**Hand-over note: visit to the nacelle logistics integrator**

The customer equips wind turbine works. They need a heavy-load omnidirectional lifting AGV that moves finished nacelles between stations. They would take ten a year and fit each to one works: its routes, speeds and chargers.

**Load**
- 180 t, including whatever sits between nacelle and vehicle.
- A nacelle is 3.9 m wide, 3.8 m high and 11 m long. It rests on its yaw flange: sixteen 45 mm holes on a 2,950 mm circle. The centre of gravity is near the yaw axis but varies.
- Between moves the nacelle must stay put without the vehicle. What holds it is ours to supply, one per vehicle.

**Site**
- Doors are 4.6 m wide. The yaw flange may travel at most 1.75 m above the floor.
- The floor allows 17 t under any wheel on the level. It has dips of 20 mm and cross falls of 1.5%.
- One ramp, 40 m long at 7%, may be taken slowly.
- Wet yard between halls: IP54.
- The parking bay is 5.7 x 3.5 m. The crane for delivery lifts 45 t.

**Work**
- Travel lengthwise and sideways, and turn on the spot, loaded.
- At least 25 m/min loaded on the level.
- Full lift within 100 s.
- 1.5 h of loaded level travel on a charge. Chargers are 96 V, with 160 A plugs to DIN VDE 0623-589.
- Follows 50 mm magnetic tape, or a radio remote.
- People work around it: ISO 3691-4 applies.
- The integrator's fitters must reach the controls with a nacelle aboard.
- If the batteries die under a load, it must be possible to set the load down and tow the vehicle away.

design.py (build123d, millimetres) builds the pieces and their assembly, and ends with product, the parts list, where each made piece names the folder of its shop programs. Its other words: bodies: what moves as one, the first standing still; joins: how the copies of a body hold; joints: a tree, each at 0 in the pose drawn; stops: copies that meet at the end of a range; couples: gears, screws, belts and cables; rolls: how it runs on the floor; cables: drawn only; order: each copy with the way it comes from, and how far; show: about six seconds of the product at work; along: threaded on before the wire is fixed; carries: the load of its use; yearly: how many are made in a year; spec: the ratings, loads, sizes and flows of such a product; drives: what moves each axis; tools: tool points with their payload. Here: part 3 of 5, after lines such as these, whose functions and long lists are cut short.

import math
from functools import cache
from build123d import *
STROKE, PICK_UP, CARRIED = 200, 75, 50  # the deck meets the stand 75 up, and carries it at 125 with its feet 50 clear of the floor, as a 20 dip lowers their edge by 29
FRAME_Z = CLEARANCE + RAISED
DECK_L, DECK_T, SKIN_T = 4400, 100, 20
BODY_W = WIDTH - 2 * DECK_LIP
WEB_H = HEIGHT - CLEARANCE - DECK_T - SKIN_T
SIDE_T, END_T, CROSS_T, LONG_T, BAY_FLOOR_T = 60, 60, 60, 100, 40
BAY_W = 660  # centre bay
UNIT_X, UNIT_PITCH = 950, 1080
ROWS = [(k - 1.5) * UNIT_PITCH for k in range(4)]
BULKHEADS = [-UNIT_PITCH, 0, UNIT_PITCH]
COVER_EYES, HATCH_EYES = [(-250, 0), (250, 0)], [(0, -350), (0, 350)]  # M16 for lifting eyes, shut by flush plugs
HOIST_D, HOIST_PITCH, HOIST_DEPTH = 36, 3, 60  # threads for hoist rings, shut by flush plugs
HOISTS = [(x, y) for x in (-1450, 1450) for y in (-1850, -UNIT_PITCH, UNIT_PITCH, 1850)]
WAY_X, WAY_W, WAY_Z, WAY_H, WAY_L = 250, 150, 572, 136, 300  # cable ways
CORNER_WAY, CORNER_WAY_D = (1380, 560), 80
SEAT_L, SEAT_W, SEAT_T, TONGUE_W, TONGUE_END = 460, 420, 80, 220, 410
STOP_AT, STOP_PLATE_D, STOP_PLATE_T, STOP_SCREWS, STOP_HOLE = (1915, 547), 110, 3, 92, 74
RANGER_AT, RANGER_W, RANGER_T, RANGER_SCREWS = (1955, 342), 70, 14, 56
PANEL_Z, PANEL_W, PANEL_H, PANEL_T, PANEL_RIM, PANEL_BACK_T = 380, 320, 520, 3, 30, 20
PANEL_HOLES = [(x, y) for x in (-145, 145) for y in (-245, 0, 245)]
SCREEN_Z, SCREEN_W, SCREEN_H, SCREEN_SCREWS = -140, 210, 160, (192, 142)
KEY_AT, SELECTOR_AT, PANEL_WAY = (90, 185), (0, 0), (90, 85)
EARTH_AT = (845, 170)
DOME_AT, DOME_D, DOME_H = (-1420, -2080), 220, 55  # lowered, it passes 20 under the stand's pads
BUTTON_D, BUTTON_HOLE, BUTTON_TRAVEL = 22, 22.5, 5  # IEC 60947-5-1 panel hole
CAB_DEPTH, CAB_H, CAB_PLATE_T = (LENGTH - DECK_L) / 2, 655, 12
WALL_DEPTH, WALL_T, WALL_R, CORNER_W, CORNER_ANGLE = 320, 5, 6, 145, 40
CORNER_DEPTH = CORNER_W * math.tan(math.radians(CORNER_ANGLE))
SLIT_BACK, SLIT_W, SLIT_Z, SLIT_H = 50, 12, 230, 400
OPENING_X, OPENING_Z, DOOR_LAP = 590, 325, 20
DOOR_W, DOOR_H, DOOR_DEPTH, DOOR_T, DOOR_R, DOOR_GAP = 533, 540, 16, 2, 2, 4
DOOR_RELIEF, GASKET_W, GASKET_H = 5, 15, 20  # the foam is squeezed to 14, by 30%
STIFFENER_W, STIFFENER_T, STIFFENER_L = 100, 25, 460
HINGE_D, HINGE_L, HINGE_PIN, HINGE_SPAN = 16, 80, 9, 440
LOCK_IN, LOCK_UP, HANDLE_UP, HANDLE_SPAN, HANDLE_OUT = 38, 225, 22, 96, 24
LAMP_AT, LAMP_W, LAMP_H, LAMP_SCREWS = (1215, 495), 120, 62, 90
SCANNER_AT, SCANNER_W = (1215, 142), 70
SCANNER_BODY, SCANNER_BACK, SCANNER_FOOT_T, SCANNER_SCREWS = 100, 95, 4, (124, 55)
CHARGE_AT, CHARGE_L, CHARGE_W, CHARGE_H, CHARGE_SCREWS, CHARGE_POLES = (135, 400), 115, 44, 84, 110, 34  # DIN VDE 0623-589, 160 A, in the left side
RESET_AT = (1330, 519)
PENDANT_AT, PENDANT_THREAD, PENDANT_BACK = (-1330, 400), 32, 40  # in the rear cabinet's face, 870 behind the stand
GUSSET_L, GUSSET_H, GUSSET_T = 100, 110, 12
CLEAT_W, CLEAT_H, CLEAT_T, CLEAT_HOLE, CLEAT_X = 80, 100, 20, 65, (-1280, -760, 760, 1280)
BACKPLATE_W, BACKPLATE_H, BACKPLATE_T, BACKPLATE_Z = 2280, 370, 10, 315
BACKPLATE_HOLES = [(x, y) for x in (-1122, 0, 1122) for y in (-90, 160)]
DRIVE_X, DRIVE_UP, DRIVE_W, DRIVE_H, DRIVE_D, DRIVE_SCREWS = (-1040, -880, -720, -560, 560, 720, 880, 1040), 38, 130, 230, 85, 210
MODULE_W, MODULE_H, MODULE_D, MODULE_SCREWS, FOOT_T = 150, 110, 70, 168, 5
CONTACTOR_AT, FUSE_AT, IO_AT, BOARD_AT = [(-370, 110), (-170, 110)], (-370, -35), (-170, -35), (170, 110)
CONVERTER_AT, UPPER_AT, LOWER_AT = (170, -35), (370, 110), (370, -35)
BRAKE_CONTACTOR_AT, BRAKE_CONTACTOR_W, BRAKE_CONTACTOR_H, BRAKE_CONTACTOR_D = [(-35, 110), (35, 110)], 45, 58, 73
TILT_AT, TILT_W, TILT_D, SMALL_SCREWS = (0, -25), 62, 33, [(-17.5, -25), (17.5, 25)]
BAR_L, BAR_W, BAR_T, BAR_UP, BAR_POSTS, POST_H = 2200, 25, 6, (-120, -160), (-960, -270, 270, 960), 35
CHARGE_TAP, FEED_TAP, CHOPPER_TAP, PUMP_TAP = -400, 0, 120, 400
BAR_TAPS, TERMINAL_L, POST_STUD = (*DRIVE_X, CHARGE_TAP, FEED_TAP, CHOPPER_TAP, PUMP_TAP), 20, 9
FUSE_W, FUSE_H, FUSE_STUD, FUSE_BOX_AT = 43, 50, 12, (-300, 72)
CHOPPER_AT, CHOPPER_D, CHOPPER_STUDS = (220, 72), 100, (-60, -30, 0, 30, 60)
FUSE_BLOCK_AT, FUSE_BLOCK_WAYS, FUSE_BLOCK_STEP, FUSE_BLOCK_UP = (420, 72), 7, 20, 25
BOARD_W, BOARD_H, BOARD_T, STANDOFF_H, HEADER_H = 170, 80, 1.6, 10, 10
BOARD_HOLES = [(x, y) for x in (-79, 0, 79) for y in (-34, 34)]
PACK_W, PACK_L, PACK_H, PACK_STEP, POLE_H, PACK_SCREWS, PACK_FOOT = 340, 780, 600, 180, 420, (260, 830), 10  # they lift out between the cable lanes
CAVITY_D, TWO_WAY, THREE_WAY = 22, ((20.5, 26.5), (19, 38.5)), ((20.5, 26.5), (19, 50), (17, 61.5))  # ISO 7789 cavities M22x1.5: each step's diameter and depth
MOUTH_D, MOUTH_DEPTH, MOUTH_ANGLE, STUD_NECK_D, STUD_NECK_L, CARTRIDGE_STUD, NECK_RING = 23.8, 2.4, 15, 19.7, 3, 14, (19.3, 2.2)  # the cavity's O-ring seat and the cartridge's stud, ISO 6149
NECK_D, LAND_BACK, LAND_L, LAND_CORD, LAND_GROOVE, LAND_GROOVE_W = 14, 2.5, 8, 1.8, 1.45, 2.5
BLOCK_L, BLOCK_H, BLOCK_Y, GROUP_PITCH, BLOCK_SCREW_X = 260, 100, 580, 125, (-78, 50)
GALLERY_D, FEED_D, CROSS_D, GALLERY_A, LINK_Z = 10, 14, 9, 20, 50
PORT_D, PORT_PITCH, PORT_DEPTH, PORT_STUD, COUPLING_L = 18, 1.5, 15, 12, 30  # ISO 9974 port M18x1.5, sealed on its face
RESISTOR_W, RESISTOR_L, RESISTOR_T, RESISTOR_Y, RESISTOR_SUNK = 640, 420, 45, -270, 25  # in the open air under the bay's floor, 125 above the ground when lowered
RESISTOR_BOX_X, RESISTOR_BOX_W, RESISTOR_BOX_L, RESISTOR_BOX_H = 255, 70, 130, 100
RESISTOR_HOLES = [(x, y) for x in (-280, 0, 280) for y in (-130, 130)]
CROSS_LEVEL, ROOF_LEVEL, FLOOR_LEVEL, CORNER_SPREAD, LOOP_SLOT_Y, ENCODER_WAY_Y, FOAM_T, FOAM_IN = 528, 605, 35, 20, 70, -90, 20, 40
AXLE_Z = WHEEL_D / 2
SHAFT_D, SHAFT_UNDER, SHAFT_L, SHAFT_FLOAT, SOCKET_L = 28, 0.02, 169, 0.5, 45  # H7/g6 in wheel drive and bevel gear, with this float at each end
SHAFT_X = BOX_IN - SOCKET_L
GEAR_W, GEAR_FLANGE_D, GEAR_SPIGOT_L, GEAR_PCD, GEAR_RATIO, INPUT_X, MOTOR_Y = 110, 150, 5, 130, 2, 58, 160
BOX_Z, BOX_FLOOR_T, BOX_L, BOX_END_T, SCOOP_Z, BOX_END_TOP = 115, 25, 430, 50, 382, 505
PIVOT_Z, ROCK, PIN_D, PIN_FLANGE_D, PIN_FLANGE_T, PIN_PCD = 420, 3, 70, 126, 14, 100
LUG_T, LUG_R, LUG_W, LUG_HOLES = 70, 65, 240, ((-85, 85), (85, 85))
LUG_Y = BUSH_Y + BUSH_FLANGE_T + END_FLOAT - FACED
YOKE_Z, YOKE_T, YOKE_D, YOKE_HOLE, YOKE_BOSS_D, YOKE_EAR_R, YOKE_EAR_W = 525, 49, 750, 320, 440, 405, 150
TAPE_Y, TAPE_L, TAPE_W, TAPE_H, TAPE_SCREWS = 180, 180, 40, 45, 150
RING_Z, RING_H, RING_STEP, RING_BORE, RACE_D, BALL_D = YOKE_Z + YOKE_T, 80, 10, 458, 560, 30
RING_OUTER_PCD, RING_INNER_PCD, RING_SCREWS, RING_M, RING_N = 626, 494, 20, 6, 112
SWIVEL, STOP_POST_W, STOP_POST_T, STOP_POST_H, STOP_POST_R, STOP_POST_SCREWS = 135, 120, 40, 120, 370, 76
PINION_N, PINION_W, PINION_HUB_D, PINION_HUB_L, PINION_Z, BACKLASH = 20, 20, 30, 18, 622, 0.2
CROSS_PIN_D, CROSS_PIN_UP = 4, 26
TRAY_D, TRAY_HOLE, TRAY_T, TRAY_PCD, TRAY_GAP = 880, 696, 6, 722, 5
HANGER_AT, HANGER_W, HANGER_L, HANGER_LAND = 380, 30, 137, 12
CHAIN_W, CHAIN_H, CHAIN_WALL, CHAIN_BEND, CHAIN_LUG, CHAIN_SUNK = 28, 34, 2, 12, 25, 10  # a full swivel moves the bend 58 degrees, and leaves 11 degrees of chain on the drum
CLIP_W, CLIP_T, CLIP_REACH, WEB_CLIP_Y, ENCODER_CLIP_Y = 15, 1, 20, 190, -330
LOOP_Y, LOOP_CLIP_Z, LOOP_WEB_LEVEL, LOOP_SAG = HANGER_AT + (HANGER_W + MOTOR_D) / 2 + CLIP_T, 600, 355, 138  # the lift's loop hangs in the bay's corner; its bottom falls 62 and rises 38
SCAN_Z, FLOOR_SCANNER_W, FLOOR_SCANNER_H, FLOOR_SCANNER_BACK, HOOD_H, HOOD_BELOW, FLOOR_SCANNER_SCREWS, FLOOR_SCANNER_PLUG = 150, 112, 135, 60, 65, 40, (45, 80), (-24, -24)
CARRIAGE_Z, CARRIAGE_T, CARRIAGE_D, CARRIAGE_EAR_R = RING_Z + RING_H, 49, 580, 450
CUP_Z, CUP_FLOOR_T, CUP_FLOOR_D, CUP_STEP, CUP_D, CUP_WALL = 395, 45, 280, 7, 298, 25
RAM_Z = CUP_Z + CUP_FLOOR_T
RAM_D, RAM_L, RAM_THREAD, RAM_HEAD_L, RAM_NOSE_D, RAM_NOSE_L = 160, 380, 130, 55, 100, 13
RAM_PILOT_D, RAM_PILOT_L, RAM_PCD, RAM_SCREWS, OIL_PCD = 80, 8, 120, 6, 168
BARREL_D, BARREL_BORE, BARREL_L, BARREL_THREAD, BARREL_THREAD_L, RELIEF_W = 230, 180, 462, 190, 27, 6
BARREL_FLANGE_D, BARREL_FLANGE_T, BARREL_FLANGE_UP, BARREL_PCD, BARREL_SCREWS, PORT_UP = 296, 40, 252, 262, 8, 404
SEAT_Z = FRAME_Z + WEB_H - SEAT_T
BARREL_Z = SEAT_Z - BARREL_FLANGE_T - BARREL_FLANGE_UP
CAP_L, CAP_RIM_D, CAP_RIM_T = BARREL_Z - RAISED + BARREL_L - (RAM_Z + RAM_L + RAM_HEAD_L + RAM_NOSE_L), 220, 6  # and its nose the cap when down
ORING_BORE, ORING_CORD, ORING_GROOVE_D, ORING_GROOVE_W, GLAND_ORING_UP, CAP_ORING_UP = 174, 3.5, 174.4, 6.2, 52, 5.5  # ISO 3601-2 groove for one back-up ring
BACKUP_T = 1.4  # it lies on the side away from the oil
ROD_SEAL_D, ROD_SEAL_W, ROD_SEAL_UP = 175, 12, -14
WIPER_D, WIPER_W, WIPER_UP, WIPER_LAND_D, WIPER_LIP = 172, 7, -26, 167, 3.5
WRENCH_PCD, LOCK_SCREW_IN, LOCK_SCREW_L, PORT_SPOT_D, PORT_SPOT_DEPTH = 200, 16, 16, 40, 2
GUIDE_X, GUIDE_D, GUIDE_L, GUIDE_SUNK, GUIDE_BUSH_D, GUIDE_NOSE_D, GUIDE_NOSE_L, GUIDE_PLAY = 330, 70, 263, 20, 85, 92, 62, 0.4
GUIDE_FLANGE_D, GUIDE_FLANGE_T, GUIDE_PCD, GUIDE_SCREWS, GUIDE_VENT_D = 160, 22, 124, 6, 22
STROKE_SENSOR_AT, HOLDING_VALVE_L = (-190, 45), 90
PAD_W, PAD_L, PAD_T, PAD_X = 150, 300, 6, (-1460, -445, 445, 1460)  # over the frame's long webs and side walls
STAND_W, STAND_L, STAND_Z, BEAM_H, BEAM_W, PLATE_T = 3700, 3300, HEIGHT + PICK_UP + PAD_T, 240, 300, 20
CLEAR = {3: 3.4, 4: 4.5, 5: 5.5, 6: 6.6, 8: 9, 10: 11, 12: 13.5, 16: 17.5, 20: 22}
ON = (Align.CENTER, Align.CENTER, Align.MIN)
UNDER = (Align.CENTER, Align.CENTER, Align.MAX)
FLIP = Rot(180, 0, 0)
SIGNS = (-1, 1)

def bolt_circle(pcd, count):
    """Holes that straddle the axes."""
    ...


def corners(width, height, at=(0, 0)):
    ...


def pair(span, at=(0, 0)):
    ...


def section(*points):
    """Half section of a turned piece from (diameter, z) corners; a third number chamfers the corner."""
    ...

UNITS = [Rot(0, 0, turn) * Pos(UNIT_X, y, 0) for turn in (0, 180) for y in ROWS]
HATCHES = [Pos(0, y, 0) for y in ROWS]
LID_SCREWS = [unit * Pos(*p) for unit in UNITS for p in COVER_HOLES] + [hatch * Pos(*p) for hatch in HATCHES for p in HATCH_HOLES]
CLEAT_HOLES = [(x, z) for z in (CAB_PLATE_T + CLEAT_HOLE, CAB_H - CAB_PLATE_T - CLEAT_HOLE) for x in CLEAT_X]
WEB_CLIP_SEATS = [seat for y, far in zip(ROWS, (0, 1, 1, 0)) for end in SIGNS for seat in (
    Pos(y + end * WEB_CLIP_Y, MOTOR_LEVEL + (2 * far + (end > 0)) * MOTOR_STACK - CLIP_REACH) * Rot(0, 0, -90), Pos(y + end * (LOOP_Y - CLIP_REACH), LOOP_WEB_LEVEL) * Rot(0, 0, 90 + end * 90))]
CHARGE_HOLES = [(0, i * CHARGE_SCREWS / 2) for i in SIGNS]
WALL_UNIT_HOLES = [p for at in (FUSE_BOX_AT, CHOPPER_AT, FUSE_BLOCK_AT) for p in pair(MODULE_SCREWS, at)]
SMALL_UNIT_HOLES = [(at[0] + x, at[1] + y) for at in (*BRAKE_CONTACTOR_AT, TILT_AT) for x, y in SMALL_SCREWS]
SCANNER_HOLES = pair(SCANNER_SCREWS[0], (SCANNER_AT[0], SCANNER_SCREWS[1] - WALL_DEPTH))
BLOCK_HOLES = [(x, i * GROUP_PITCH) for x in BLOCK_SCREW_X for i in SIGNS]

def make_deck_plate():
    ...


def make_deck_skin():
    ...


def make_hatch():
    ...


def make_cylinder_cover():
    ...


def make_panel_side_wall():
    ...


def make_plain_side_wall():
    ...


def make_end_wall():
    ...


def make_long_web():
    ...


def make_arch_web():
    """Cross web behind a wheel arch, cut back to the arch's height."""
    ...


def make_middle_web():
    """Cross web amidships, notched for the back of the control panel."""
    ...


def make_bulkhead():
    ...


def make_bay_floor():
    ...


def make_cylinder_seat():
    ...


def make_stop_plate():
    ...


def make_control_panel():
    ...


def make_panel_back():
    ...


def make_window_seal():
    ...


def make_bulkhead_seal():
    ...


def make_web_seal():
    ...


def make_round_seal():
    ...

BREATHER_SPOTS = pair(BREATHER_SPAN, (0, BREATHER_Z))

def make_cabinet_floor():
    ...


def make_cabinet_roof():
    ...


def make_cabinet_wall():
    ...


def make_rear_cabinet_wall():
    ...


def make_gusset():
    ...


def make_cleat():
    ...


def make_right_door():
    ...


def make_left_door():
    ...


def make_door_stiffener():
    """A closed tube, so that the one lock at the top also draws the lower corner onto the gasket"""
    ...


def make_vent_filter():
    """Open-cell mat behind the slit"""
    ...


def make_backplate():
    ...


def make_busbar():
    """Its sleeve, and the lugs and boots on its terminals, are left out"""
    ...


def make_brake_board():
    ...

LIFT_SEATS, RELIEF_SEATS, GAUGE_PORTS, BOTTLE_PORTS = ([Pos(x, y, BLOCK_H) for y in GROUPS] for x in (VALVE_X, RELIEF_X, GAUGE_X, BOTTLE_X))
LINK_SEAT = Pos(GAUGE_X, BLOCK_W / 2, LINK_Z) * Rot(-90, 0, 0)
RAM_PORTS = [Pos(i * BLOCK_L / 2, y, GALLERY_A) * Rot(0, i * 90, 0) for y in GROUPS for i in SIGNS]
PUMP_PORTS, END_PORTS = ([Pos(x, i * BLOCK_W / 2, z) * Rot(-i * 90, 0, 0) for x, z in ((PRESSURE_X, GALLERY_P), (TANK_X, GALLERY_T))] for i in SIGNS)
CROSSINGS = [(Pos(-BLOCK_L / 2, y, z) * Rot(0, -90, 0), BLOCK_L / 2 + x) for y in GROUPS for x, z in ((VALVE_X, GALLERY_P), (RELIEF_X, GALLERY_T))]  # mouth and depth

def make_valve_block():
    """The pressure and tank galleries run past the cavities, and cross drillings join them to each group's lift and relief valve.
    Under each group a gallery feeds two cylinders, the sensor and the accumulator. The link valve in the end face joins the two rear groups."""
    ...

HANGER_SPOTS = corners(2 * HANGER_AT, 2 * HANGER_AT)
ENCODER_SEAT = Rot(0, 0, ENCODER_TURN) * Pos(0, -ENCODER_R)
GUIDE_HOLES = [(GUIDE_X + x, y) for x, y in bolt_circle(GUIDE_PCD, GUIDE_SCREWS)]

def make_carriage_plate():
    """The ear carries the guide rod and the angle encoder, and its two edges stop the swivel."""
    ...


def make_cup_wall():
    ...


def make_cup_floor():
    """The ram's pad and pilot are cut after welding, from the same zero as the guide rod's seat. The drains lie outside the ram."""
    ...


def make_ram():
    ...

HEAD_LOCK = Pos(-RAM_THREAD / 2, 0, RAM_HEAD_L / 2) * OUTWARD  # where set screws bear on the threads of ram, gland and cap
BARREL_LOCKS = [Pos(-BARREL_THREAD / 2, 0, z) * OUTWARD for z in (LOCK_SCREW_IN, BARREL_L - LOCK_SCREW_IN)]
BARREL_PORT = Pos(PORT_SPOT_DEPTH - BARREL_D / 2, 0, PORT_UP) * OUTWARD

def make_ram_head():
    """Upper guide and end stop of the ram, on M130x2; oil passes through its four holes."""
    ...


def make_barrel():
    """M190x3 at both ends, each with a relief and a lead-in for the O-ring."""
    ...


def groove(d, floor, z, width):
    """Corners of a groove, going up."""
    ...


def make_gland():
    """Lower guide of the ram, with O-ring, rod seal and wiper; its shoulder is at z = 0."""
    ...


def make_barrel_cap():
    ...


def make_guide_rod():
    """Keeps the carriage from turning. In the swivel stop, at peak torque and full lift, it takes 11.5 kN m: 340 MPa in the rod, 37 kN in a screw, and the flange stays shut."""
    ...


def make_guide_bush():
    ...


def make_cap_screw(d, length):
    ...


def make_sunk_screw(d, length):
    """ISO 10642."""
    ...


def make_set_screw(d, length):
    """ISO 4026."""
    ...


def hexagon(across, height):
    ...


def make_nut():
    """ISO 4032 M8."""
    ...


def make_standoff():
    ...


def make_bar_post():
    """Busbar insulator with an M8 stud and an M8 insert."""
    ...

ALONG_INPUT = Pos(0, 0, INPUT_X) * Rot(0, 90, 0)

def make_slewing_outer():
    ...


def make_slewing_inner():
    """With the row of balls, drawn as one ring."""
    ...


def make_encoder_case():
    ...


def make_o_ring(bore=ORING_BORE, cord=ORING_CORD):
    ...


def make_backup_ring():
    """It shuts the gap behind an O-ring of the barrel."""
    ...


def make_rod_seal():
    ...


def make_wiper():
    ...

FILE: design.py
def screwed_in(d, across, height):
    """Thread and hexagon of a fitting."""
    Cylinder(d / 2, PORT_STUD, align=UNDER)
    hexagon(across, height)


def make_holding_valve():
    with BuildPart() as valve:
        screwed_in(PORT_D, 32, 40)
        revolve(section((0, 40), (36, 40), (36, 72), (18, 72), (18, HOLDING_VALVE_L), (0, HOLDING_VALVE_L)), Axis.Z)
        Hole(8 / 2)
    return valve.part


def make_stroke_sensor():
    with BuildPart() as sensor:
        revolve(section((0, -28), (18, -28), (18, 14), (12, 14), (12, 30), (0, 30)), Axis.Z)
        hexagon(24, 5)
    return sensor.part


def make_tube_coupling():
    """With its union nut."""
    with BuildPart() as coupling:
        screwed_in(PORT_D, 24, 10)
        Cylinder(22 / 2, COUPLING_L, align=ON)
        with BuildSketch(Plane.XY.offset(COUPLING_L)):
            RegularPolygon(27 / 2, 6, major_radius=False)
        extrude(amount=-17)
        Hole(GALLERY_D / 2)
    return coupling.part


def make_port_plug():
    with BuildPart() as plug:
        screwed_in(PORT_D, 24, 8)
    return plug.part


def make_pressure_sensor():
    with BuildPart() as sensor:
        screwed_in(PORT_D, 24, 10)
        Cylinder(22 / 2, 38, align=ON)
    return sensor.part


def make_drilling_plug():
    with BuildPart() as plug:
        revolve(section((0, -8), (10, -8), (10, 0), (14, 0), (14, 3), (0, 3)), Axis.Z)
        with BuildSketch(Plane.XY.offset(3)):
            RegularPolygon(5 / 2, 6, major_radius=False)
        extrude(amount=-5, mode=Mode.SUBTRACT)
    return plug.part


def lands(steps):
    """Where a cartridge seals in its cavity, as (diameter, z)."""
    return [(d, -above - LAND_BACK - LAND_L / 2) for (_, above), (d, _) in zip(steps, steps[1:])]


def cartridge(steps, head_d, head_h):
    """Necked at each side port, so that oil passes round it, and under the hexagon for the O-ring that seals it outward; on top stands its coil or spring cap."""
    nose = [corner for d, z in lands(steps)[::-1] for corner in (
        (NECK_D, z - LAND_L / 2), (d - 0.1, z - LAND_L / 2), *groove(d - 0.1, d - 2 * LAND_GROOVE, z - LAND_GROOVE_W / 2, LAND_GROOVE_W), (d - 0.1, z + LAND_L / 2), (NECK_D, z + LAND_L / 2))]
    with BuildPart() as valve:
        hexagon(27, 12)
        revolve(section((0, nose[0][1]), *nose[1:], (NECK_D, -CARTRIDGE_STUD), (CAVITY_D, -CARTRIDGE_STUD), (CAVITY_D, -STUD_NECK_L), (STUD_NECK_D, -STUD_NECK_L), (STUD_NECK_D, 14),
                        (head_d, 14), (head_d, head_h, 3), (16, head_h), (16, head_h + 16), (0, head_h + 16)), Axis.Z)
    return valve.part


def make_lift_valve():
    return cartridge(THREE_WAY, 44, 100)


def make_relief_valve():
    return cartridge(TWO_WAY, 26, 50)


def make_link_valve():
    return cartridge(TWO_WAY, 36, 60)

def make_accumulator():
    with BuildPart() as bottle:
        screwed_in(PORT_D, 41, 30)
        with BuildSketch(Plane.XZ):
            with Locations((0, 93)):
                SlotOverall(136, 121, rotation=90)
            split(bisect_by=Plane.YZ)
        revolve(axis=Axis.Z)
        Cylinder(28 / 2, 175, align=ON)
    return bottle.part


def pack_feet():
    with BuildSketch() as base:
        RectangleRounded(PACK_W, PACK_SCREWS[1] + 40, 12)
        with Locations(*corners(*PACK_SCREWS)):
            Circle(CLEAR[12] / 2, mode=Mode.SUBTRACT)
    return base.sketch


PUMP_AT, PUMP_BOX_AT, FILTER_AT, TANK_H = (55, 180, 400), (-95, -130, 430), (-105, 280, 350), 290


def make_power_unit():
    """Tank with return filter and filler; motor and gear pump lie on it."""
    with BuildPart() as unit:
        extrude(pack_feet(), PACK_FOOT)
        with BuildSketch():
            RectangleRounded(PACK_W - 10, PACK_L - 20, 15)
        extrude(amount=TANK_H)
        with Locations(FILTER_AT):
            Cylinder(90 / 2, FILTER_AT[2] - TANK_H, align=UNDER)
        with Locations((FILTER_AT[0], -320, TANK_H)):
            Cylinder(70 / 2, 50, align=ON)
        with Locations((PUMP_AT[0], PUMP_BOX_AT[1], TANK_H)):
            Box(180, 300, 30, align=ON)
        with Locations(Pos(*PUMP_AT) * Rot(90, 0, 0)):
            Cylinder(100 / 2, 120, align=ON)
            with Locations((0, 0, 120)):
                Cylinder(210 / 2, 400, align=ON)
        with Locations(PUMP_BOX_AT):
            Box(110, 120, 60, align=UNDER)
        with Locations((PUMP_AT[0], PUMP_AT[1] - 60, TANK_H)):
            Cylinder(34 / 2, PUMP_AT[2] - TANK_H, align=ON)
    return unit.part


# ---------------------------------------------------------------- Bought: electrics

PACK_POLES = pair(2 * 70, (0, -300))


def make_battery():
    """Its plugs stand on a step at the outer end"""
    with BuildPart() as pack:
        extrude(pack_feet(), PACK_FOOT)
        with BuildSketch():
            RectangleRounded(PACK_W, PACK_L, 10)
        extrude(amount=PACK_H)
        with Locations((0, -PACK_L / 2, POLE_H - 30)):
            Box(PACK_W, 2 * PACK_STEP, PACK_H, align=ON, mode=Mode.SUBTRACT)
        with Locations(*[(*p, POLE_H) for p in (*PACK_POLES, (0, PACK_POLES[0][1]))]):
            Cylinder(36 / 2, 30, align=UNDER)
    return pack.part


def make_servo_drive():
    """Motor plug on top; supply terminals, bus and brake plugs in a row low on the face."""
    with BuildPart() as drive:
        Box(DRIVE_W, DRIVE_H, FOOT_T, align=ON)
        Box(DRIVE_W, DRIVE_SCREWS - 30, DRIVE_D, align=ON)
        with Locations((0, 20, DRIVE_D)), GridLocations(14, 0, 8, 1):
            Box(7, 110, 12, align=UNDER, mode=Mode.SUBTRACT)
        with Locations(Pos(-35, 0, DRIVE_D - 28) * Rot(-90, 0, 0)):
            Cylinder(36 / 2, DRIVE_H / 2, align=ON)
        with Locations(*[(x, -60, DRIVE_D) for x in (-50, -25, 0, 25, 50)]):
            Box(18, 18, 8, align=ON)
        with Locations(*[(0, i * DRIVE_SCREWS / 2) for i in SIGNS]):
            Hole(CLEAR[6] / 2)
    return drive.part


def module_foot():
    with BuildSketch() as foot:
        RectangleRounded(MODULE_SCREWS + 16, MODULE_H - 30, 4)
        with Locations(*pair(MODULE_SCREWS)):
            Circle(CLEAR[6] / 2, mode=Mode.SUBTRACT)
    return foot.sketch


@cache
def make_module(slices):
    """A control module of so many slices, with a terminal strip along its upper and lower edge."""
    with BuildPart() as module:
        extrude(module_foot(), FOOT_T)
        Box(MODULE_W, MODULE_H, MODULE_D - 10, align=ON)
        with Locations((0, 0, MODULE_D - 10)):
            with GridLocations(0, MODULE_H - 20, 1, 2):
                Box(MODULE_W - 6, 14, 10, align=ON)
            with GridLocations(MODULE_W / slices, 0, slices, 1):
                Box(MODULE_W / slices - 3, MODULE_H - 44, 6, align=ON)
    return module.part


def make_contactor():
    with BuildPart() as contactor:
        extrude(module_foot(), FOOT_T)
        Box(MODULE_W - 20, MODULE_H - 40, 30, align=ON)
        Cylinder(100 / 2, MODULE_D - 14, align=ON)
        with Locations(*pair(60)):
            Cylinder(20 / 2, MODULE_D, align=ON)
    return contactor.part


def make_fuse_switch():
    with BuildPart() as switch:
        extrude(module_foot(), FOOT_T)
        Box(MODULE_W, MODULE_H - 30, MODULE_D, align=ON)
        Box(70, MODULE_H - 10, MODULE_D + 14, align=ON)
        Box(60, 14, MODULE_D + 40, align=ON)
    return switch.part


@cache
def make_fuse_link():
    """It stands on the busbar, and the lead goes on its stud"""
    with BuildPart() as fuse:
        Cylinder(24 / 2, FUSE_H, align=ON)
        with BuildSketch(Plane.XY.offset(2)):
            RectangleRounded(FUSE_W, FUSE_W, 5)
        extrude(amount=FUSE_H - 4)
        Cylinder(8 / 2, FUSE_H + FUSE_STUD, align=ON)
        Hole(8 / 2, 16)
    return fuse.part


def make_fuse_box():
    with BuildPart() as box:
        extrude(module_foot(), FOOT_T)
        Box(MODULE_W, MODULE_H - 30, MODULE_D, align=ON)
        with GridLocations(0, 38, 1, 2):
            Box(70, 32, MODULE_D + 14, align=ON)
    return box.part


def make_fuse_block():
    """Blade fuses on the 24 V rail, each with a plus and a minus terminal"""
    with BuildPart() as block:
        extrude(module_foot(), FOOT_T)
        Box(MODULE_W, MODULE_H - 30, MODULE_D - 20, align=ON)
        for y, width, height in ((FUSE_BLOCK_UP, FUSE_BLOCK_STEP - 3, 24), (-FUSE_BLOCK_UP, 6, 19)):
            with Locations((0, y)), GridLocations(FUSE_BLOCK_STEP, 0, FUSE_BLOCK_WAYS, 1):
                Box(width, height, MODULE_D, align=ON)
    return block.part


def make_brake_chopper():
    """Only the switch; its resistor lies outside"""
    with BuildPart() as chopper:
        extrude(module_foot(), FOOT_T)
        Box(MODULE_W, MODULE_H - 30, CHOPPER_D - 15, align=ON)
        with Locations(*[(x, 0) for x in CHOPPER_STUDS]):
            Cylinder(20 / 2, CHOPPER_D, align=ON)
    return chopper.part


def make_brake_resistor():
    """A ribbed plate, bedded in heat paste under the bay's floor, through which its terminal box stands"""
    with BuildPart() as resistor:
        Box(RESISTOR_W, RESISTOR_L, RESISTOR_T, align=UNDER)
        with Locations(*[(*p, -RESISTOR_T) for p in pair(RESISTOR_HOLES[-1][0])]), GridLocations(30, 0, 8, 1):
            Box(20, RESISTOR_L, 15, align=ON, mode=Mode.SUBTRACT)
        with Locations((RESISTOR_BOX_X, 0)):
            Box(RESISTOR_BOX_W, RESISTOR_BOX_L, RESISTOR_BOX_H, align=ON)
        with Locations(*[Pos(*p, -RESISTOR_T) * FLIP for p in RESISTOR_HOLES]):
            CounterBoreHole(CLEAR[10] / 2, 18 / 2, RESISTOR_SUNK)
    return resistor.part


def small_unit(width, height, depth):
    """A case with a screw lug in two opposite corners."""
    with BuildPart() as case:
        Box(width, height, depth, align=ON)
        with Locations(*[(*p, depth) for p in SMALL_SCREWS]):
            CounterBoreHole(CLEAR[4] / 2, 14 / 2, depth - FOOT_T)
    return case.part


def make_brake_contactor():
    return small_unit(BRAKE_CONTACTOR_W, BRAKE_CONTACTOR_H, BRAKE_CONTACTOR_D)


def make_tilt_sensor():
    return small_unit(TILT_W, TILT_W, TILT_D)


def make_charging_socket():
    """z = 0 on the cabinet's side; a sprung flap, drawn shut, covers its mouth"""
    with BuildPart() as socket:
        Box(CHARGE_W, CHARGE_H, CHARGE_L, align=UNDER)
        for width, height, out in ((CHARGE_W + 26, CHARGE_SCREWS + 20, 16), (CHARGE_W + 16, CHARGE_H + 16, 22)):
            with BuildSketch():
                RectangleRounded(width, height, 8)
            extrude(amount=out)
        with Locations(Pos(0, CHARGE_SCREWS / 2 - 2, 18) * Rot(0, 90, 0)):
            Cylinder(10 / 2, CHARGE_W)
        with Locations(*CHARGE_HOLES):
            Hole(6 / 2, 13)
    return socket.part


def make_button_body():
    """Collar, M22x1.5 thread and contact block; z = 0 on the panel."""
    with BuildPart() as body:
        revolve(section((0, -42), (BUTTON_D - 2, -42), (BUTTON_D - 2, -16), (BUTTON_D, -16), (BUTTON_D, 0), (30, 0), (30, 11, 1), (16.2, 11), (16.2, -BUTTON_TRAVEL), (0, -BUTTON_TRAVEL)), Axis.Z)
    return body.part


def make_stop_head():
    with BuildPart() as head:
        revolve(section((0, 0), (16, 0), (16, 20), (40, 20, 2), (40, 38, 5), (0, 38)), Axis.Z)
    return head.part


def make_panel_nut(d=BUTTON_D):
    with BuildPart() as nut:
        hexagon(d + 5, 5)
        Hole(d / 2)
    return nut.part


@cache
def make_switch(grip_w, grip_l, grip_h):
    """A 22 mm panel switch with its key, knob or button."""
    with BuildPart() as switch:
        revolve(section((0, -42), (BUTTON_D - 2, -42), (BUTTON_D - 2, -16), (BUTTON_D, -16), (BUTTON_D, 0), (max(30, grip_l), 0), (max(30, grip_l), 8, 2), (0, 8)), Axis.Z)
        Box(grip_w, grip_l, 8 + grip_h, align=ON)
    return switch.part


def make_screen():
    """It lies behind the panel, and is screwed on from the front."""
    with BuildPart() as screen:
        Box(SCREEN_W, SCREEN_H, 32, align=UNDER)
        with BuildSketch():
            RectangleRounded(SCREEN_W - 37, SCREEN_H - 37, 2)
        extrude(amount=PANEL_T + 1)
        with Locations(*corners(*SCREEN_SCREWS)):
            Hole(4 / 2, 10)
    return screen.part


def make_pendant_socket():
    """With its cap on"""
    with BuildPart() as socket:
        revolve(section((0, -PENDANT_BACK), (PENDANT_THREAD - 3, -PENDANT_BACK), (PENDANT_THREAD - 3, -16), (PENDANT_THREAD, -16), (PENDANT_THREAD, 0), (56, 0), (56, 8), (44, 8), (44, 36, 5), (0, 36)), Axis.Z)
    return socket.part


def make_earthing_boss():
    """A clamp on it earths the frame while it charges."""
    with BuildPart() as boss:
        revolve(section((0, -14), (20, -14), (20, 0), (56, 0), (56, 8), (44, 8), (44, 36, 5), (0, 36)), Axis.Z)
    return boss.part


def make_breather():
    """Lets condensate out of the cabinet."""
    with BuildPart() as plug:
        revolve(section((8, -16), (BUTTON_D, -16), (BUTTON_D, 0), (32, 0), (32, 10, 3), (0, 10), (0, 6), (8, 6)), Axis.Z)
        with Locations(Pos(0, 0, 3) * Rot(90, 0, 0)):
            Cylinder(4 / 2, 32 / 2, align=ON, mode=Mode.SUBTRACT)
    return plug.part


def make_receiver():
    with BuildPart() as dome:
        with BuildSketch(Plane.XZ):
            Ellipse(DOME_D / 2, DOME_H)
            Rectangle(DOME_D, DOME_H, align=Align.MIN, mode=Mode.INTERSECT)
        revolve(axis=Axis.Z)
        Cylinder(20 / 2, SKIN_T - 2, align=UNDER)
    return dome.part


def make_ranger():
    """Looks sideways for the stand's legs."""
    with BuildPart() as ranger:
        with BuildSketch():
            RectangleRounded(RANGER_W, RANGER_W, 5)
        extrude(amount=RANGER_T)
        Cylinder(16 / 2, 20, align=UNDER)
        with Locations((0, 0, RANGER_T)):
            Hole(36 / 2, 3)
            with Locations(*pair(RANGER_SCREWS)):
                CounterBoreHole(CLEAR[6] / 2, 11 / 2, 6)
    return ranger.part


def make_ranger_lens():
    with BuildPart() as lens:
        Cylinder(36 / 2, 4, align=ON)
    return lens.part


def make_lamp():
    with BuildPart() as lamp:
        with BuildSketch():
            RectangleRounded(LAMP_W, LAMP_H, 6)
        extrude(amount=22)
        chamfer(lamp.edges().group_by(Axis.Z)[-1], 4)
        Cylinder(14 / 2, 25, align=UNDER)
        with Locations(*[Pos(*p) * FLIP for p in pair(LAMP_SCREWS)]):
            Hole(6 / 2, 14)
    return lamp.part


def make_scanner():
    """Its head looks level through the wall; its body and bracket stand on the cabinet's floor"""
    floor = CAB_PLATE_T - SCANNER_AT[1]
    with BuildPart() as scanner:
        for width, front in ((SCANNER_W, CAB_DEPTH - WALL_DEPTH - 6), (SCANNER_BODY, -20)):
            with BuildSketch(Plane.XY.offset(front)):
                RectangleRounded(width, width, 6)
            extrude(amount=-front - SCANNER_BACK + 7)
        with Locations((0, floor, -SCANNER_BACK)):
            Box(SCANNER_W, SCANNER_W / 2 - floor, 12, align=(Align.CENTER, Align.MIN, Align.MIN))
            Box(SCANNER_SCREWS[0] + 24, SCANNER_FOOT_T, SCANNER_BACK - 20, align=(Align.CENTER, Align.MIN, Align.MIN))
        with Locations(*[Pos(x, floor, z) * Rot(90, 0, 0) for x, z in pair(SCANNER_SCREWS[0], (0, -SCANNER_SCREWS[1]))]):
            Hole(CLEAR[6] / 2)
    return scanner.part


# ---------------------------------------------------------------- Bought: door furniture and pads

def make_hinge_pin():
    """Lower half of a weld-on hinge, with the flat that it is welded by."""
    with BuildPart() as half:
        revolve(section((0, -HINGE_L / 2), (HINGE_D, -HINGE_L / 2, 4), (HINGE_D, 0), (HINGE_PIN, 0), (HINGE_PIN, 26, 1), (0, 26)), Axis.Z)
        Box(HINGE_D - 2, HINGE_D / 2, HINGE_L / 2 - 4, align=(Align.CENTER, Align.MIN, Align.MAX))
    return half.part


def make_hinge_sleeve():
    with BuildPart() as half:
        revolve(section((HINGE_PIN + 0.1, 0), (HINGE_D, 0), (HINGE_D, HINGE_L / 2, 4), (0, HINGE_L / 2), (0, 28), (HINGE_PIN + 0.1, 28)), Axis.Z)
    return half.part


CAM_BACK, CAM_L, CAM_T, CAM_FLAT, CAM_W, CAM_RISE = DOOR_DEPTH + WALL_T, 45, 4, 10, 40, 7


def make_lock_case():
    """z = 0 on the door's face; it comes through from behind."""
    with BuildPart() as case:
        revolve(section((14.1, 0.5 - CAM_BACK), (28, 0.5 - CAM_BACK), (28, -DOOR_T), (BUTTON_D, -DOOR_T), (BUTTON_D, 6), (14.1, 6)), Axis.Z)
    return case.part


def make_lock_plug():
    """The cam's edges are bent back to ramps, which draw the door onto its gasket."""
    with BuildPart() as plug:
        revolve(section((0, -CAM_BACK), (14, -CAM_BACK), (14, 6.1), (18, 6.1), (18, 9, 1), (0, 9)), Axis.Z)
        with Locations((0, 0, -CAM_BACK)):
            Cylinder(20 / 2, CAM_T, align=UNDER)
        with BuildSketch(Plane.XZ):
            ramps = [(-CAM_W / 2, CAM_RISE), (-CAM_FLAT / 2, 0), (CAM_FLAT / 2, 0), (CAM_W / 2, CAM_RISE)]
            Polygon(*[(x, -CAM_BACK - back - CAM_T) for x, back in ramps], *[(x, -CAM_BACK - back) for x, back in ramps[::-1]], align=None)
        extrude(amount=-CAM_L)
        with Locations((0, 0, 9)):
            Box(2, 9, 8, mode=Mode.SUBTRACT)
    return plug.part


def make_door_gasket():
    """As it is before the door shuts; z = 0 where it sticks to the door."""
    width, height = DOOR_W - 2 * DOOR_LAP, DOOR_H - 2 * DOOR_LAP
    with BuildPart() as gasket:
        with BuildSketch():
            Rectangle(width + 2 * GASKET_W, height + 2 * GASKET_W)
            Rectangle(width, height, mode=Mode.SUBTRACT)
        extrude(amount=-GASKET_H)
    return gasket.part


def make_stand_pad():
    with BuildPart() as pad:
        Box(PAD_W, PAD_L, PAD_T, align=UNDER)
    return pad.part


def make_handle():
    with BuildPart() as handle:
        with Locations(*[(0, i * HANDLE_SPAN / 2) for i in SIGNS]):
            Cylinder(8 / 2, HANDLE_OUT - 5, align=ON)
        with Locations(Pos(0, 0, HANDLE_OUT - 5) * Rot(90, 0, 0)):
            Cylinder(10 / 2, HANDLE_SPAN + 20)
        with Locations(*[Pos(0, i * HANDLE_SPAN / 2) * FLIP for i in SIGNS]):
            Hole(4 / 2, 11)
    return handle.part


# ---------------------------------------------------------------- Places

HALVES = [Rot(0, 0, 0), Rot(0, 0, 180)]
ACROSS, FACING = Location(Plane.YZ), Location(Plane.XZ)  # a plate stood up with its face toward +x, toward -y
BASE = Pos(0, 0, FRAME_Z)
DECK = BASE * Pos(0, 0, WEB_H)
SIDES = [half * BASE * Pos(BODY_W / 2, 0, 0) * ACROSS for half in HALVES]
ENDS = [half * BASE * Pos(0, -DECK_L / 2, 0) for half in HALVES]
END_FACES = [end * FACING for end in ENDS]
FRONTS = [face * Pos(0, 0, WALL_DEPTH) for face in END_FACES]
PLATES = [face * Pos(0, BACKPLATE_Z, BACKPLATE_T) for face in END_FACES]
BAY = BASE * Pos(0, 0, BAY_FLOOR_T)
PACKS = [half * BAY * Pos(0, ROWS[0], 0) for half in HALVES]
POWER_UNIT = BAY * Pos(0, ROWS[1], 0)
BLOCK = BAY * Pos(0, BLOCK_Y, 0)
RESISTORS = [half * BASE * Pos(0, RESISTOR_Y, 0) for half in HALVES]
VALVE_SEATS = [*LIFT_SEATS, *RELIEF_SEATS, LINK_SEAT]
UPPER_LAND, NOSE_LAND = lands(THREE_WAY)
PANEL = SIDES[0] * Pos(0, PANEL_Z, 0)
STOPS = [side * Pos(i * STOP_AT[0], STOP_AT[1], 0) for side in SIDES for i in SIGNS]
RANGERS = [side * Pos(i * RANGER_AT[0], RANGER_AT[1], 0) for side in SIDES for i in SIGNS]
LAMPS = [front * Pos(i * LAMP_AT[0], LAMP_AT[1], 0) for front in FRONTS for i in SIGNS]
SCANNERS = [front * Pos(*SCANNER_AT) for front in FRONTS]
DOORS = [(front * Pos(i * OPENING_X + hand * (DOOR_W + DOOR_GAP) / 2, OPENING_Z, 0), hand) for front in FRONTS for i in SIGNS for hand in SIGNS]
HINGES = [at * Pos(hand * (DOOR_W + HINGE_D) / 2, i * HINGE_SPAN / 2, HINGE_D / 2) * Rot(-90, 0, 0) for at, hand in DOORS for i in SIGNS]
LOCKS = [at * Pos(hand * (LOCK_IN - DOOR_W / 2), LOCK_UP, DOOR_DEPTH) for at, hand in DOORS]
HANDLES = [lock * Pos(0, HANDLE_UP - LOCK_UP, 0) for lock in LOCKS[1::2]]
GUSSETS = [end * Pos(i * (BODY_W - CORNER_W) / 2, CORNER_DEPTH / 2 - WALL_DEPTH, CAB_PLATE_T) * Rot(0, 0, i * CORNER_ANGLE - 90) * FACING * Pos(0, 0, -GUSSET_T / 2) for end in ENDS for i in SIGNS]
CLEATS = [face * Pos(x, z, 0) * turn for face in END_FACES for z, turn in zip((CAB_PLATE_T, CAB_H - CAB_PLATE_T), HALVES) for x in CLEAT_X]
DRIVES = [plate * Pos(x, DRIVE_UP, 0) for plate in PLATES for x in DRIVE_X]
MODULES = (*CONTACTOR_AT, FUSE_AT, IO_AT, CONVERTER_AT, UPPER_AT, LOWER_AT)
BAR_SEATS = [plate * Pos(x, y, 0) for plate in PLATES for y in BAR_UP for x in BAR_POSTS]
BOARD_SEATS = [plate * Pos(*BOARD_AT) * Pos(*p) for plate in PLATES for p in BOARD_HOLES]

AXLES = [unit * half * Pos(0, 0, AXLE_Z) * ACROSS for unit in UNITS for half in HALVES]
PIVOTS = [unit * half * Pos(0, 0, PIVOT_Z) * HALVES[1] * FACING for unit in UNITS for half in HALVES]
MOTORS = [axle * ALONG_INPUT * Pos(0, 0, MOTOR_Y) for axle in AXLES]
SHAFTS = [axle * Pos(0, 0, SHAFT_X + SHAFT_FLOAT) for axle in AXLES]
PINS = [pivot * Pos(0, 0, LUG_Y + LUG_T) for pivot in PIVOTS]
BARRELS = [unit * Pos(0, 0, BARREL_Z) for unit in UNITS]
CARRIAGE_TOPS = [unit * Pos(0, 0, CARRIAGE_Z + CARRIAGE_T) for unit in UNITS]
PINIONS = [unit * ENCODER_SEAT * Pos(0, 0, PINION_Z) * Rot(0, 0, 180 / PINION_N) for unit in UNITS]
CROSS_PINS = [pinion * Pos(0, 0, CROSS_PIN_UP) * FACING for pinion in PINIONS]
HOLDING_VALVES = [barrel * BARREL_PORT for barrel in BARRELS]
HEAD_LOCKS = [unit * Pos(0, 0, RAM_Z + RAM_L) * HEAD_LOCK for unit in UNITS]
TRAYS = [unit * Pos(0, 0, RING_Z) for unit in UNITS]
STOP_POSTS = [tray * Pos(-STOP_POST_R, 0, 0) for tray in TRAYS]
CHAINS = [tray * Pos(0, 0, TRAY_T + CHAIN_H / 2) * Rot(turn, 0, 0) for tray in TRAYS for turn in (0, 180)]
SCANNING = (0, 4)  # the units whose first hanger is long and carries a floor scanner
HANGERS = {(u, k): top * Pos(x, y) * HALVES[y > 0] for u, top in enumerate(CARRIAGE_TOPS) for k, (x, y) in enumerate(HANGER_SPOTS) if k or u not in SCANNING}
FLOOR_SCANNERS = [UNITS[u] * Pos(-HANGER_AT, -HANGER_AT - HANGER_W / 2, SCAN_Z) for u in SCANNING]
CLIPS = [unit * Pos(-HANGER_AT, end * (HANGER_AT + HANGER_W / 2), LOOP_CLIP_Z) * Rot(-end * 90, 0, 180) for unit in UNITS for end in SIGNS]
WEB_CLIPS = [half * BASE * ACROSS * Pos(0, 0, BAY_W / 2 + LONG_T) * seat for half in HALVES for seat in WEB_CLIP_SEATS]
ENCODER_CLIPS = [top * Pos(0, ENCODER_CLIP_Y, TRAY_T) * Rot(0, 0, 90) for top in CARRIAGE_TOPS]
LEAVES = [at * Pos(0, 0, DOOR_DEPTH - DOOR_T) for at, hand in DOORS]
VENTS = [end * Pos(i * (BODY_W / 2 - WALL_T), -SLIT_BACK, SLIT_Z) * ACROSS * Rot(0, 90 + i * 90, 0) for end in ENDS for i in SIGNS]
BARS = [plate * Pos(0, y, POST_H) for plate in PLATES for y in BAR_UP]
FUSED_TAPS = [(*DRIVE_X, CHOPPER_TAP, PUMP_TAP), (), (*DRIVE_X, CHOPPER_TAP), ()]  # of each bar; in each cabinet the plus bar comes first
PLAIN_TAPS = [(b, x) for b, fused in enumerate(FUSED_TAPS) for x in BAR_TAPS if x not in fused]
CHARGE_SOCKETS = [end * Pos(-BODY_W / 2, -CHARGE_AT[0], CHARGE_AT[1]) * HALVES[1] * ACROSS for end in ENDS]
MIRRORED = {1: Rot(0, 0, 0), -1: Rot(0, 180, 0)}
WINDOWS = [face * Pos(i * WAY_X, WAY_Z, -END_T / 2) * MIRRORED[i] for face in END_FACES for i in SIGNS]
NOTCHES = [BASE * Pos(i * WAY_X, y, WAY_Z) * FACING * MIRRORED[i] for y in BULKHEADS for i in SIGNS]
WEB_WAYS = [unit * BASE * Pos(BAY_W / 2 + FOAM_IN - UNIT_X, 0, WAY_Z) * ACROSS for unit in UNITS]
ROUND_WAYS = [*[face * Pos(i * CORNER_WAY[0], CORNER_WAY[1], -END_T / 2) for face in END_FACES for i in SIGNS],
              BASE * Pos(CORNER_WAY[0], BULKHEADS[2], CORNER_WAY[1]) * FACING, PANEL * Pos(*PANEL_WAY, -SIDE_T - PANEL_BACK_T / 2)]
TAPE_ENDS = {0: -1, 3: 1, 4: -1, 7: 1}  # the corner units, and which of their ends looks outward
TAPE_SENSORS = [UNITS[u] * Pos(0, end * TAPE_Y, BOX_Z - BOX_FLOOR_T) for u, end in TAPE_ENDS.items()]
STAND = Pos(0, 0, CARRIED)
STAND_HALVES = [half * STAND for half in HALVES]
STAND_WEBS = STAND * Pos(0, 0, STAND_Z + PLATE_T)
STAND_TOP = STAND * Pos(0, 0, STAND_Z + BEAM_H)


def each(piece, places, spots=((0, 0),), z=0, turn=Rot(0, 0, 0)):
    """A copy of the piece at every spot of every place."""
    return [place * Pos(*spot, z) * turn * piece for place in places for spot in spots]


def on_block(piece, ports, z=0):
    return each(piece, [BLOCK * port for port in ports], z=z)


if __name__ == "__main__":
    assembly = Compound(children=[
        DECK * make_deck_plate(),  # Deck plate-1
        DECK * Pos(0, 0, DECK_T) * make_deck_skin(),  # Deck skin-1
        SIDES[0] * Pos(0, 0, -SIDE_T) * make_panel_side_wall(),  # Panel side wall-1
        SIDES[1] * Pos(0, 0, -SIDE_T) * make_plain_side_wall(),  # Plain side wall-1
        *each(make_end_wall(), END_FACES, z=-END_T),  # End wall
        *each(make_long_web(), [half * BASE * ACROSS for half in HALVES], z=BAY_W / 2),  # Long web
        *each(make_arch_web(), [half * BASE * Pos(BAY_W / 2 + LONG_T, y, 0) * FACING for half in HALVES for y in BULKHEADS[::2]], z=-CROSS_T / 2),  # Arch web
        *each(make_middle_web(), [half * BASE * Pos(BAY_W / 2 + LONG_T, 0, 0) * FACING for half in HALVES], z=-CROSS_T / 2),  # Middle web
        *each(make_bulkhead(), [BASE * Pos(0, y, 0) * FACING for y in BULKHEADS], z=-CROSS_T / 2),  # Bulkhead
        BASE * make_bay_floor(),  # Bay floor-1
        *each(make_cylinder_seat(), UNITS, z=SEAT_Z),  # Cylinder seat
        *each(make_guide_bush(), UNITS, [(GUIDE_X, 0)], SEAT_Z),  # Guide bush
        PANEL * Pos(0, 0, -SIDE_T - PANEL_BACK_T) * make_panel_back(),  # Panel back-1
        *each(make_window_seal(), WINDOWS, z=-FOAM_T / 2),  # Window seal
        *each(make_bulkhead_seal(), NOTCHES, z=-FOAM_T / 2),  # Bulkhead seal
        *each(make_web_seal(), WEB_WAYS, z=-FOAM_T / 2),  # Web seal
        *each(make_round_seal(), ROUND_WAYS, z=-FOAM_T / 2),  # Round seal
        *each(make_hatch(), [DECK * hatch for hatch in HATCHES], z=DECK_T),  # Hatch
        *each(make_cylinder_cover(), [DECK * unit for unit in UNITS], z=DECK_T),  # Cylinder cover
        *each(make_sunk_screw(12, 40), [DECK * screw for screw in LID_SCREWS], z=DECK_T + SKIN_T),  # Lid screw
        *each(make_set_screw(16, 16), [DECK * hatch for hatch in HATCHES], HATCH_EYES, DECK_T + SKIN_T),  # Hatch plug
        *each(make_set_screw(16, 16), [DECK * unit for unit in UNITS], COVER_EYES, DECK_T + SKIN_T),  # Cover plug
        *each(make_set_screw(HOIST_D, 50), [DECK], HOISTS, DECK_T + SKIN_T),  # Hoist plug
        DECK * Pos(*DOME_AT, DECK_T + SKIN_T) * make_receiver(),  # Radio receiver-1
        *each(make_stop_plate(), STOPS),  # Stop plate
        *each(make_cap_screw(6, 12), STOPS, pair(STOP_SCREWS), STOP_PLATE_T),  # Stop plate screw
        *each(make_button_body(), STOPS, z=STOP_PLATE_T),  # Emergency stop body
        *each(make_stop_head(), STOPS, z=STOP_PLATE_T),  # Emergency stop head
        *each(make_panel_nut(), STOPS, turn=FLIP),  # Emergency stop nut
        *each(make_ranger(), RANGERS),  # Centring sensor
        *each(make_ranger_lens(), RANGERS, z=RANGER_T - 3),  # Centring sensor lens
        *each(make_cap_screw(6, 20), RANGERS, pair(RANGER_SCREWS), RANGER_T - 6),  # Centring sensor screw
        PANEL * make_control_panel(),  # Control panel-1
        *each(make_cap_screw(6, 12), [PANEL], PANEL_HOLES, PANEL_T),  # Panel screw
        PANEL * Pos(0, SCREEN_Z, 0) * make_screen(),  # Touch screen-1
        *each(make_cap_screw(4, 10), [PANEL], corners(*SCREEN_SCREWS, (0, SCREEN_Z)), PANEL_T),  # Screen screw
        PANEL * Pos(*KEY_AT, PANEL_T) * make_switch(3, 46, 24),  # Key switch-1
        PANEL * Pos(*SELECTOR_AT, PANEL_T) * make_switch(14, 60, 22),  # Mode selector-1
        *each(make_panel_nut(), [PANEL], (KEY_AT, SELECTOR_AT), turn=FLIP),  # Switch nut
        SIDES[0] * Pos(*EARTH_AT) * make_earthing_boss(),  # Earthing boss-1

        *each(make_cabinet_floor(), ENDS),  # Cabinet floor
        ENDS[0] * make_cabinet_wall(),  # Cabinet wall-1
        ENDS[1] * make_rear_cabinet_wall(),  # Rear cabinet wall-1
        *each(make_cabinet_roof(), ENDS, z=CAB_H - CAB_PLATE_T),  # Cabinet roof
        *each(make_gusset(), GUSSETS),  # Gusset
        *each(make_cleat(), CLEATS),  # Cleat
        *each(make_cap_screw(16, 80), END_FACES, CLEAT_HOLES, -END_T, FLIP),  # Cabinet screw
        *each(make_left_door(), [at for at, hand in DOORS if hand < 0]),  # Left door
        *each(make_right_door(), [at for at, hand in DOORS if hand > 0]),  # Right door
        *each(make_door_stiffener(), LEAVES, [(0, -STIFFENER_L / 2)], -STIFFENER_T / 2, Rot(-90, 0, 0)),  # Door stiffener

        *each(make_door_gasket(), LEAVES),  # Door gasket
        *each(make_vent_filter(), VENTS),  # Vent filter
        *each(make_hinge_pin(), HINGES),  # Hinge pin half
        *each(make_hinge_sleeve(), HINGES),  # Hinge sleeve half
        *each(make_lock_case(), LOCKS),  # Lock case
        *each(make_lock_plug(), LOCKS),  # Lock plug
        *each(make_panel_nut(), LOCKS),  # Lock bezel
        *each(make_handle(), HANDLES),  # Door handle
        *each(make_cap_screw(4, 10), HANDLES, [(0, i * HANDLE_SPAN / 2) for i in SIGNS], -DOOR_T, FLIP),  # Handle screw
        *each(make_lamp(), LAMPS),  # Warning lamp
        *each(make_cap_screw(6, 16), LAMPS, pair(LAMP_SCREWS), -WALL_T, FLIP),  # Lamp screw
        *each(make_scanner(), SCANNERS),  # Laser scanner
        *each(make_cap_screw(6, 16), ENDS, SCANNER_HOLES, CAB_PLATE_T + SCANNER_FOOT_T),  # Scanner screw
        *each(make_switch(16, 16, 4), FRONTS, [RESET_AT]),  # Reset button
        *each(make_panel_nut(), FRONTS, [RESET_AT], -WALL_T, FLIP),  # Reset button nut
        *each(make_breather(), FRONTS, BREATHER_SPOTS),  # Breather
        *each(make_panel_nut(), FRONTS, BREATHER_SPOTS, -WALL_T, FLIP),  # Breather nut
        FRONTS[1] * Pos(*PENDANT_AT) * make_pendant_socket(),  # Pendant socket-1
        FRONTS[1] * Pos(*PENDANT_AT, -WALL_T) * FLIP * make_panel_nut(PENDANT_THREAD),  # Pendant socket nut-1

        *each(make_backplate(), PLATES, z=-BACKPLATE_T),  # Backplate
        *each(make_cap_screw(10, 25), PLATES, BACKPLATE_HOLES),  # Backplate screw
        *each(make_servo_drive(), DRIVES),  # Servo drive
        *each(make_cap_screw(6, 12), DRIVES, [(0, i * DRIVE_SCREWS / 2) for i in SIGNS], FOOT_T),  # Drive screw
        *each(make_contactor(), PLATES, CONTACTOR_AT),  # Contactor
        *each(make_fuse_switch(), PLATES, [FUSE_AT]),  # Fuse switch
        *each(make_module(10), PLATES, [IO_AT]),  # IO module
        *each(make_module(14), PLATES, [CONVERTER_AT]),  # Converter
        *each(make_module(4), PLATES, [UPPER_AT]),  # Safety controller
        PLATES[0] * Pos(*LOWER_AT) * make_module(2),  # Pump controller-1
        PLATES[1] * Pos(*LOWER_AT) * make_module(6),  # PLC-1
        *each(make_cap_screw(6, 12), PLATES, [p for at in MODULES for p in pair(MODULE_SCREWS, at)], FOOT_T),  # Module screw
        *each(make_brake_contactor(), PLATES, BRAKE_CONTACTOR_AT),  # Brake contactor
        *each(make_tilt_sensor(), PLATES, [TILT_AT]),  # Tilt sensor
        *each(make_cap_screw(4, 12), PLATES, SMALL_UNIT_HOLES, FOOT_T),  # Small unit screw
        *each(make_bar_post(), BAR_SEATS),  # Busbar insulator
        *each(make_busbar(), BARS),  # Busbar
        *each(make_cap_screw(8, TERMINAL_L), BARS, [(x, 0) for x in BAR_TAPS], turn=FLIP),  # Terminal screw
        *each(make_nut(), [BARS[b] * Pos(x, 0, BAR_T) for b, x in PLAIN_TAPS]),  # Terminal nut
        *each(make_fuse_link(), BARS[::2], [(x, 0) for x in DRIVE_X], BAR_T),  # Drive fuse
        *each(make_fuse_link(), BARS[::2], [(CHOPPER_TAP, 0)], BAR_T),  # Chopper fuse
        BARS[0] * Pos(PUMP_TAP, 0, BAR_T) * make_fuse_link(),  # Pump fuse-1
        *each(make_fuse_box(), END_FACES, [FUSE_BOX_AT]),  # Fuse box
        *each(make_brake_chopper(), END_FACES, [CHOPPER_AT]),  # Brake chopper
        *each(make_fuse_block(), END_FACES, [FUSE_BLOCK_AT]),  # Fuse block
        *each(make_cap_screw(6, 12), END_FACES, WALL_UNIT_HOLES, FOOT_T),  # Wall unit screw
        *each(make_charging_socket(), CHARGE_SOCKETS),  # Charging socket
        *each(make_cap_screw(6, 16), CHARGE_SOCKETS, CHARGE_HOLES, -WALL_T, FLIP),  # Socket screw
        *each(make_cap_screw(8, 16), BAR_SEATS, z=POST_H + BAR_T),  # Busbar screw
        *each(make_standoff(), BOARD_SEATS),  # Standoff
        *each(make_brake_board(), PLATES, [BOARD_AT], STANDOFF_H),  # Brake board
        *each(make_cap_screw(4, 8), BOARD_SEATS, z=STANDOFF_H + BOARD_T),  # Board screw

        *each(make_battery(), PACKS),  # Battery
        POWER_UNIT * make_power_unit(),  # Hydraulic power unit-1
        *each(make_cap_screw(12, 30), [*PACKS, POWER_UNIT], corners(*PACK_SCREWS), PACK_FOOT),  # Bay screw
        *each(make_brake_resistor(), RESISTORS),  # Brake resistor
        *each(make_cap_screw(10, 40), RESISTORS, RESISTOR_HOLES, RESISTOR_SUNK - RESISTOR_T, FLIP),  # Resistor screw
        BLOCK * make_valve_block(),  # Valve block-1
        *each(make_cap_screw(10, 120), [BLOCK], BLOCK_HOLES, BLOCK_H),  # Block screw
        *on_block(make_lift_valve(), LIFT_SEATS),  # Lift valve
        *on_block(make_relief_valve(), RELIEF_SEATS),  # Relief valve
        BLOCK * LINK_SEAT * make_link_valve(),  # Link valve-1
        *on_block(make_o_ring(*NECK_RING), VALVE_SEATS, -NECK_RING[1] / 2),  # Neck O-ring
        *on_block(make_o_ring(16, LAND_CORD), VALVE_SEATS, UPPER_LAND[1]),  # Cartridge O-ring
        *on_block(make_o_ring(14, LAND_CORD), LIFT_SEATS, NOSE_LAND[1]),  # Nose O-ring
        *on_block(make_accumulator(), BOTTLE_PORTS),  # Accumulator
        *on_block(make_pressure_sensor(), GAUGE_PORTS),  # Pressure sensor
        *on_block(make_tube_coupling(), RAM_PORTS + PUMP_PORTS),  # Tube coupling
        *on_block(make_port_plug(), END_PORTS),  # Port plug
        *on_block(make_drilling_plug(), [mouth for mouth, depth in CROSSINGS]),  # Drilling plug

        *each(make_barrel(), BARRELS),  # Barrel
        *each(make_cap_screw(16, 110), UNITS, bolt_circle(BARREL_PCD, BARREL_SCREWS), SEAT_Z + SEAT_T),  # Barrel screw
        *each(make_barrel_cap(), BARRELS, z=BARREL_L),  # Barrel cap
        *each(make_o_ring(), BARRELS, z=BARREL_L - CAP_L + CAP_ORING_UP + (ORING_GROOVE_W - BACKUP_T) / 2),  # Cap O-ring
        *each(make_backup_ring(), BARRELS, z=BARREL_L - CAP_L + CAP_ORING_UP + ORING_GROOVE_W - BACKUP_T),  # Cap back-up ring
        *each(make_gland(), BARRELS),  # Gland
        *each(make_o_ring(), BARRELS, z=GLAND_ORING_UP + (ORING_GROOVE_W + BACKUP_T) / 2),  # Gland O-ring
        *each(make_backup_ring(), BARRELS, z=GLAND_ORING_UP),  # Gland back-up ring
        *each(make_rod_seal(), BARRELS, z=ROD_SEAL_UP),  # Rod seal
        *each(make_wiper(), BARRELS, z=WIPER_UP),  # Wiper
        *each(make_set_screw(8, LOCK_SCREW_L), [barrel * lock for barrel in BARRELS for lock in BARREL_LOCKS], z=LOCK_SCREW_L),  # Barrel lock screw
        *each(make_holding_valve(), HOLDING_VALVES),  # Holding valve
        *each(make_stroke_sensor(), UNITS, [STROKE_SENSOR_AT], SEAT_Z + SEAT_T),  # Stroke sensor
        *each(make_ram(), UNITS, z=RAM_Z),  # Ram
        *each(make_ram_head(), UNITS, z=RAM_Z + RAM_L),  # Ram head
        *each(make_set_screw(8, LOCK_SCREW_L), HEAD_LOCKS, z=LOCK_SCREW_L),  # Head lock screw
        *each(make_cap_screw(20, 55), UNITS, bolt_circle(RAM_PCD, RAM_SCREWS), CUP_Z + 21, FLIP),  # Ram screw
        *each(make_cup_floor(), UNITS, z=CUP_Z),  # Cup floor
        *each(make_cup_wall(), UNITS, z=RAM_Z - CUP_STEP),  # Cup wall
        *each(make_carriage_plate(), UNITS, z=CARRIAGE_Z),  # Carriage plate
        *each(make_guide_rod(), CARRIAGE_TOPS, [(GUIDE_X, 0)], -GUIDE_SUNK),  # Guide rod
        *each(make_cap_screw(16, 50), CARRIAGE_TOPS, GUIDE_HOLES, GUIDE_FLANGE_T - GUIDE_SUNK),  # Guide rod screw

        *each(make_slewing_inner(), UNITS, z=RING_Z),  # Slewing inner ring
        *each(make_slewing_outer(), UNITS, z=RING_Z),  # Slewing outer ring
        *each(make_cap_screw(16, 70), CARRIAGE_TOPS, bolt_circle(RING_INNER_PCD, RING_SCREWS)),  # Inner ring screw
        *each(make_cap_screw(16, 55), UNITS, bolt_circle(RING_OUTER_PCD, RING_SCREWS), YOKE_Z + 17, FLIP),  # Outer ring screw
        *each(make_encoder_case(), [top * ENCODER_SEAT for top in CARRIAGE_TOPS]),  # Angle encoder
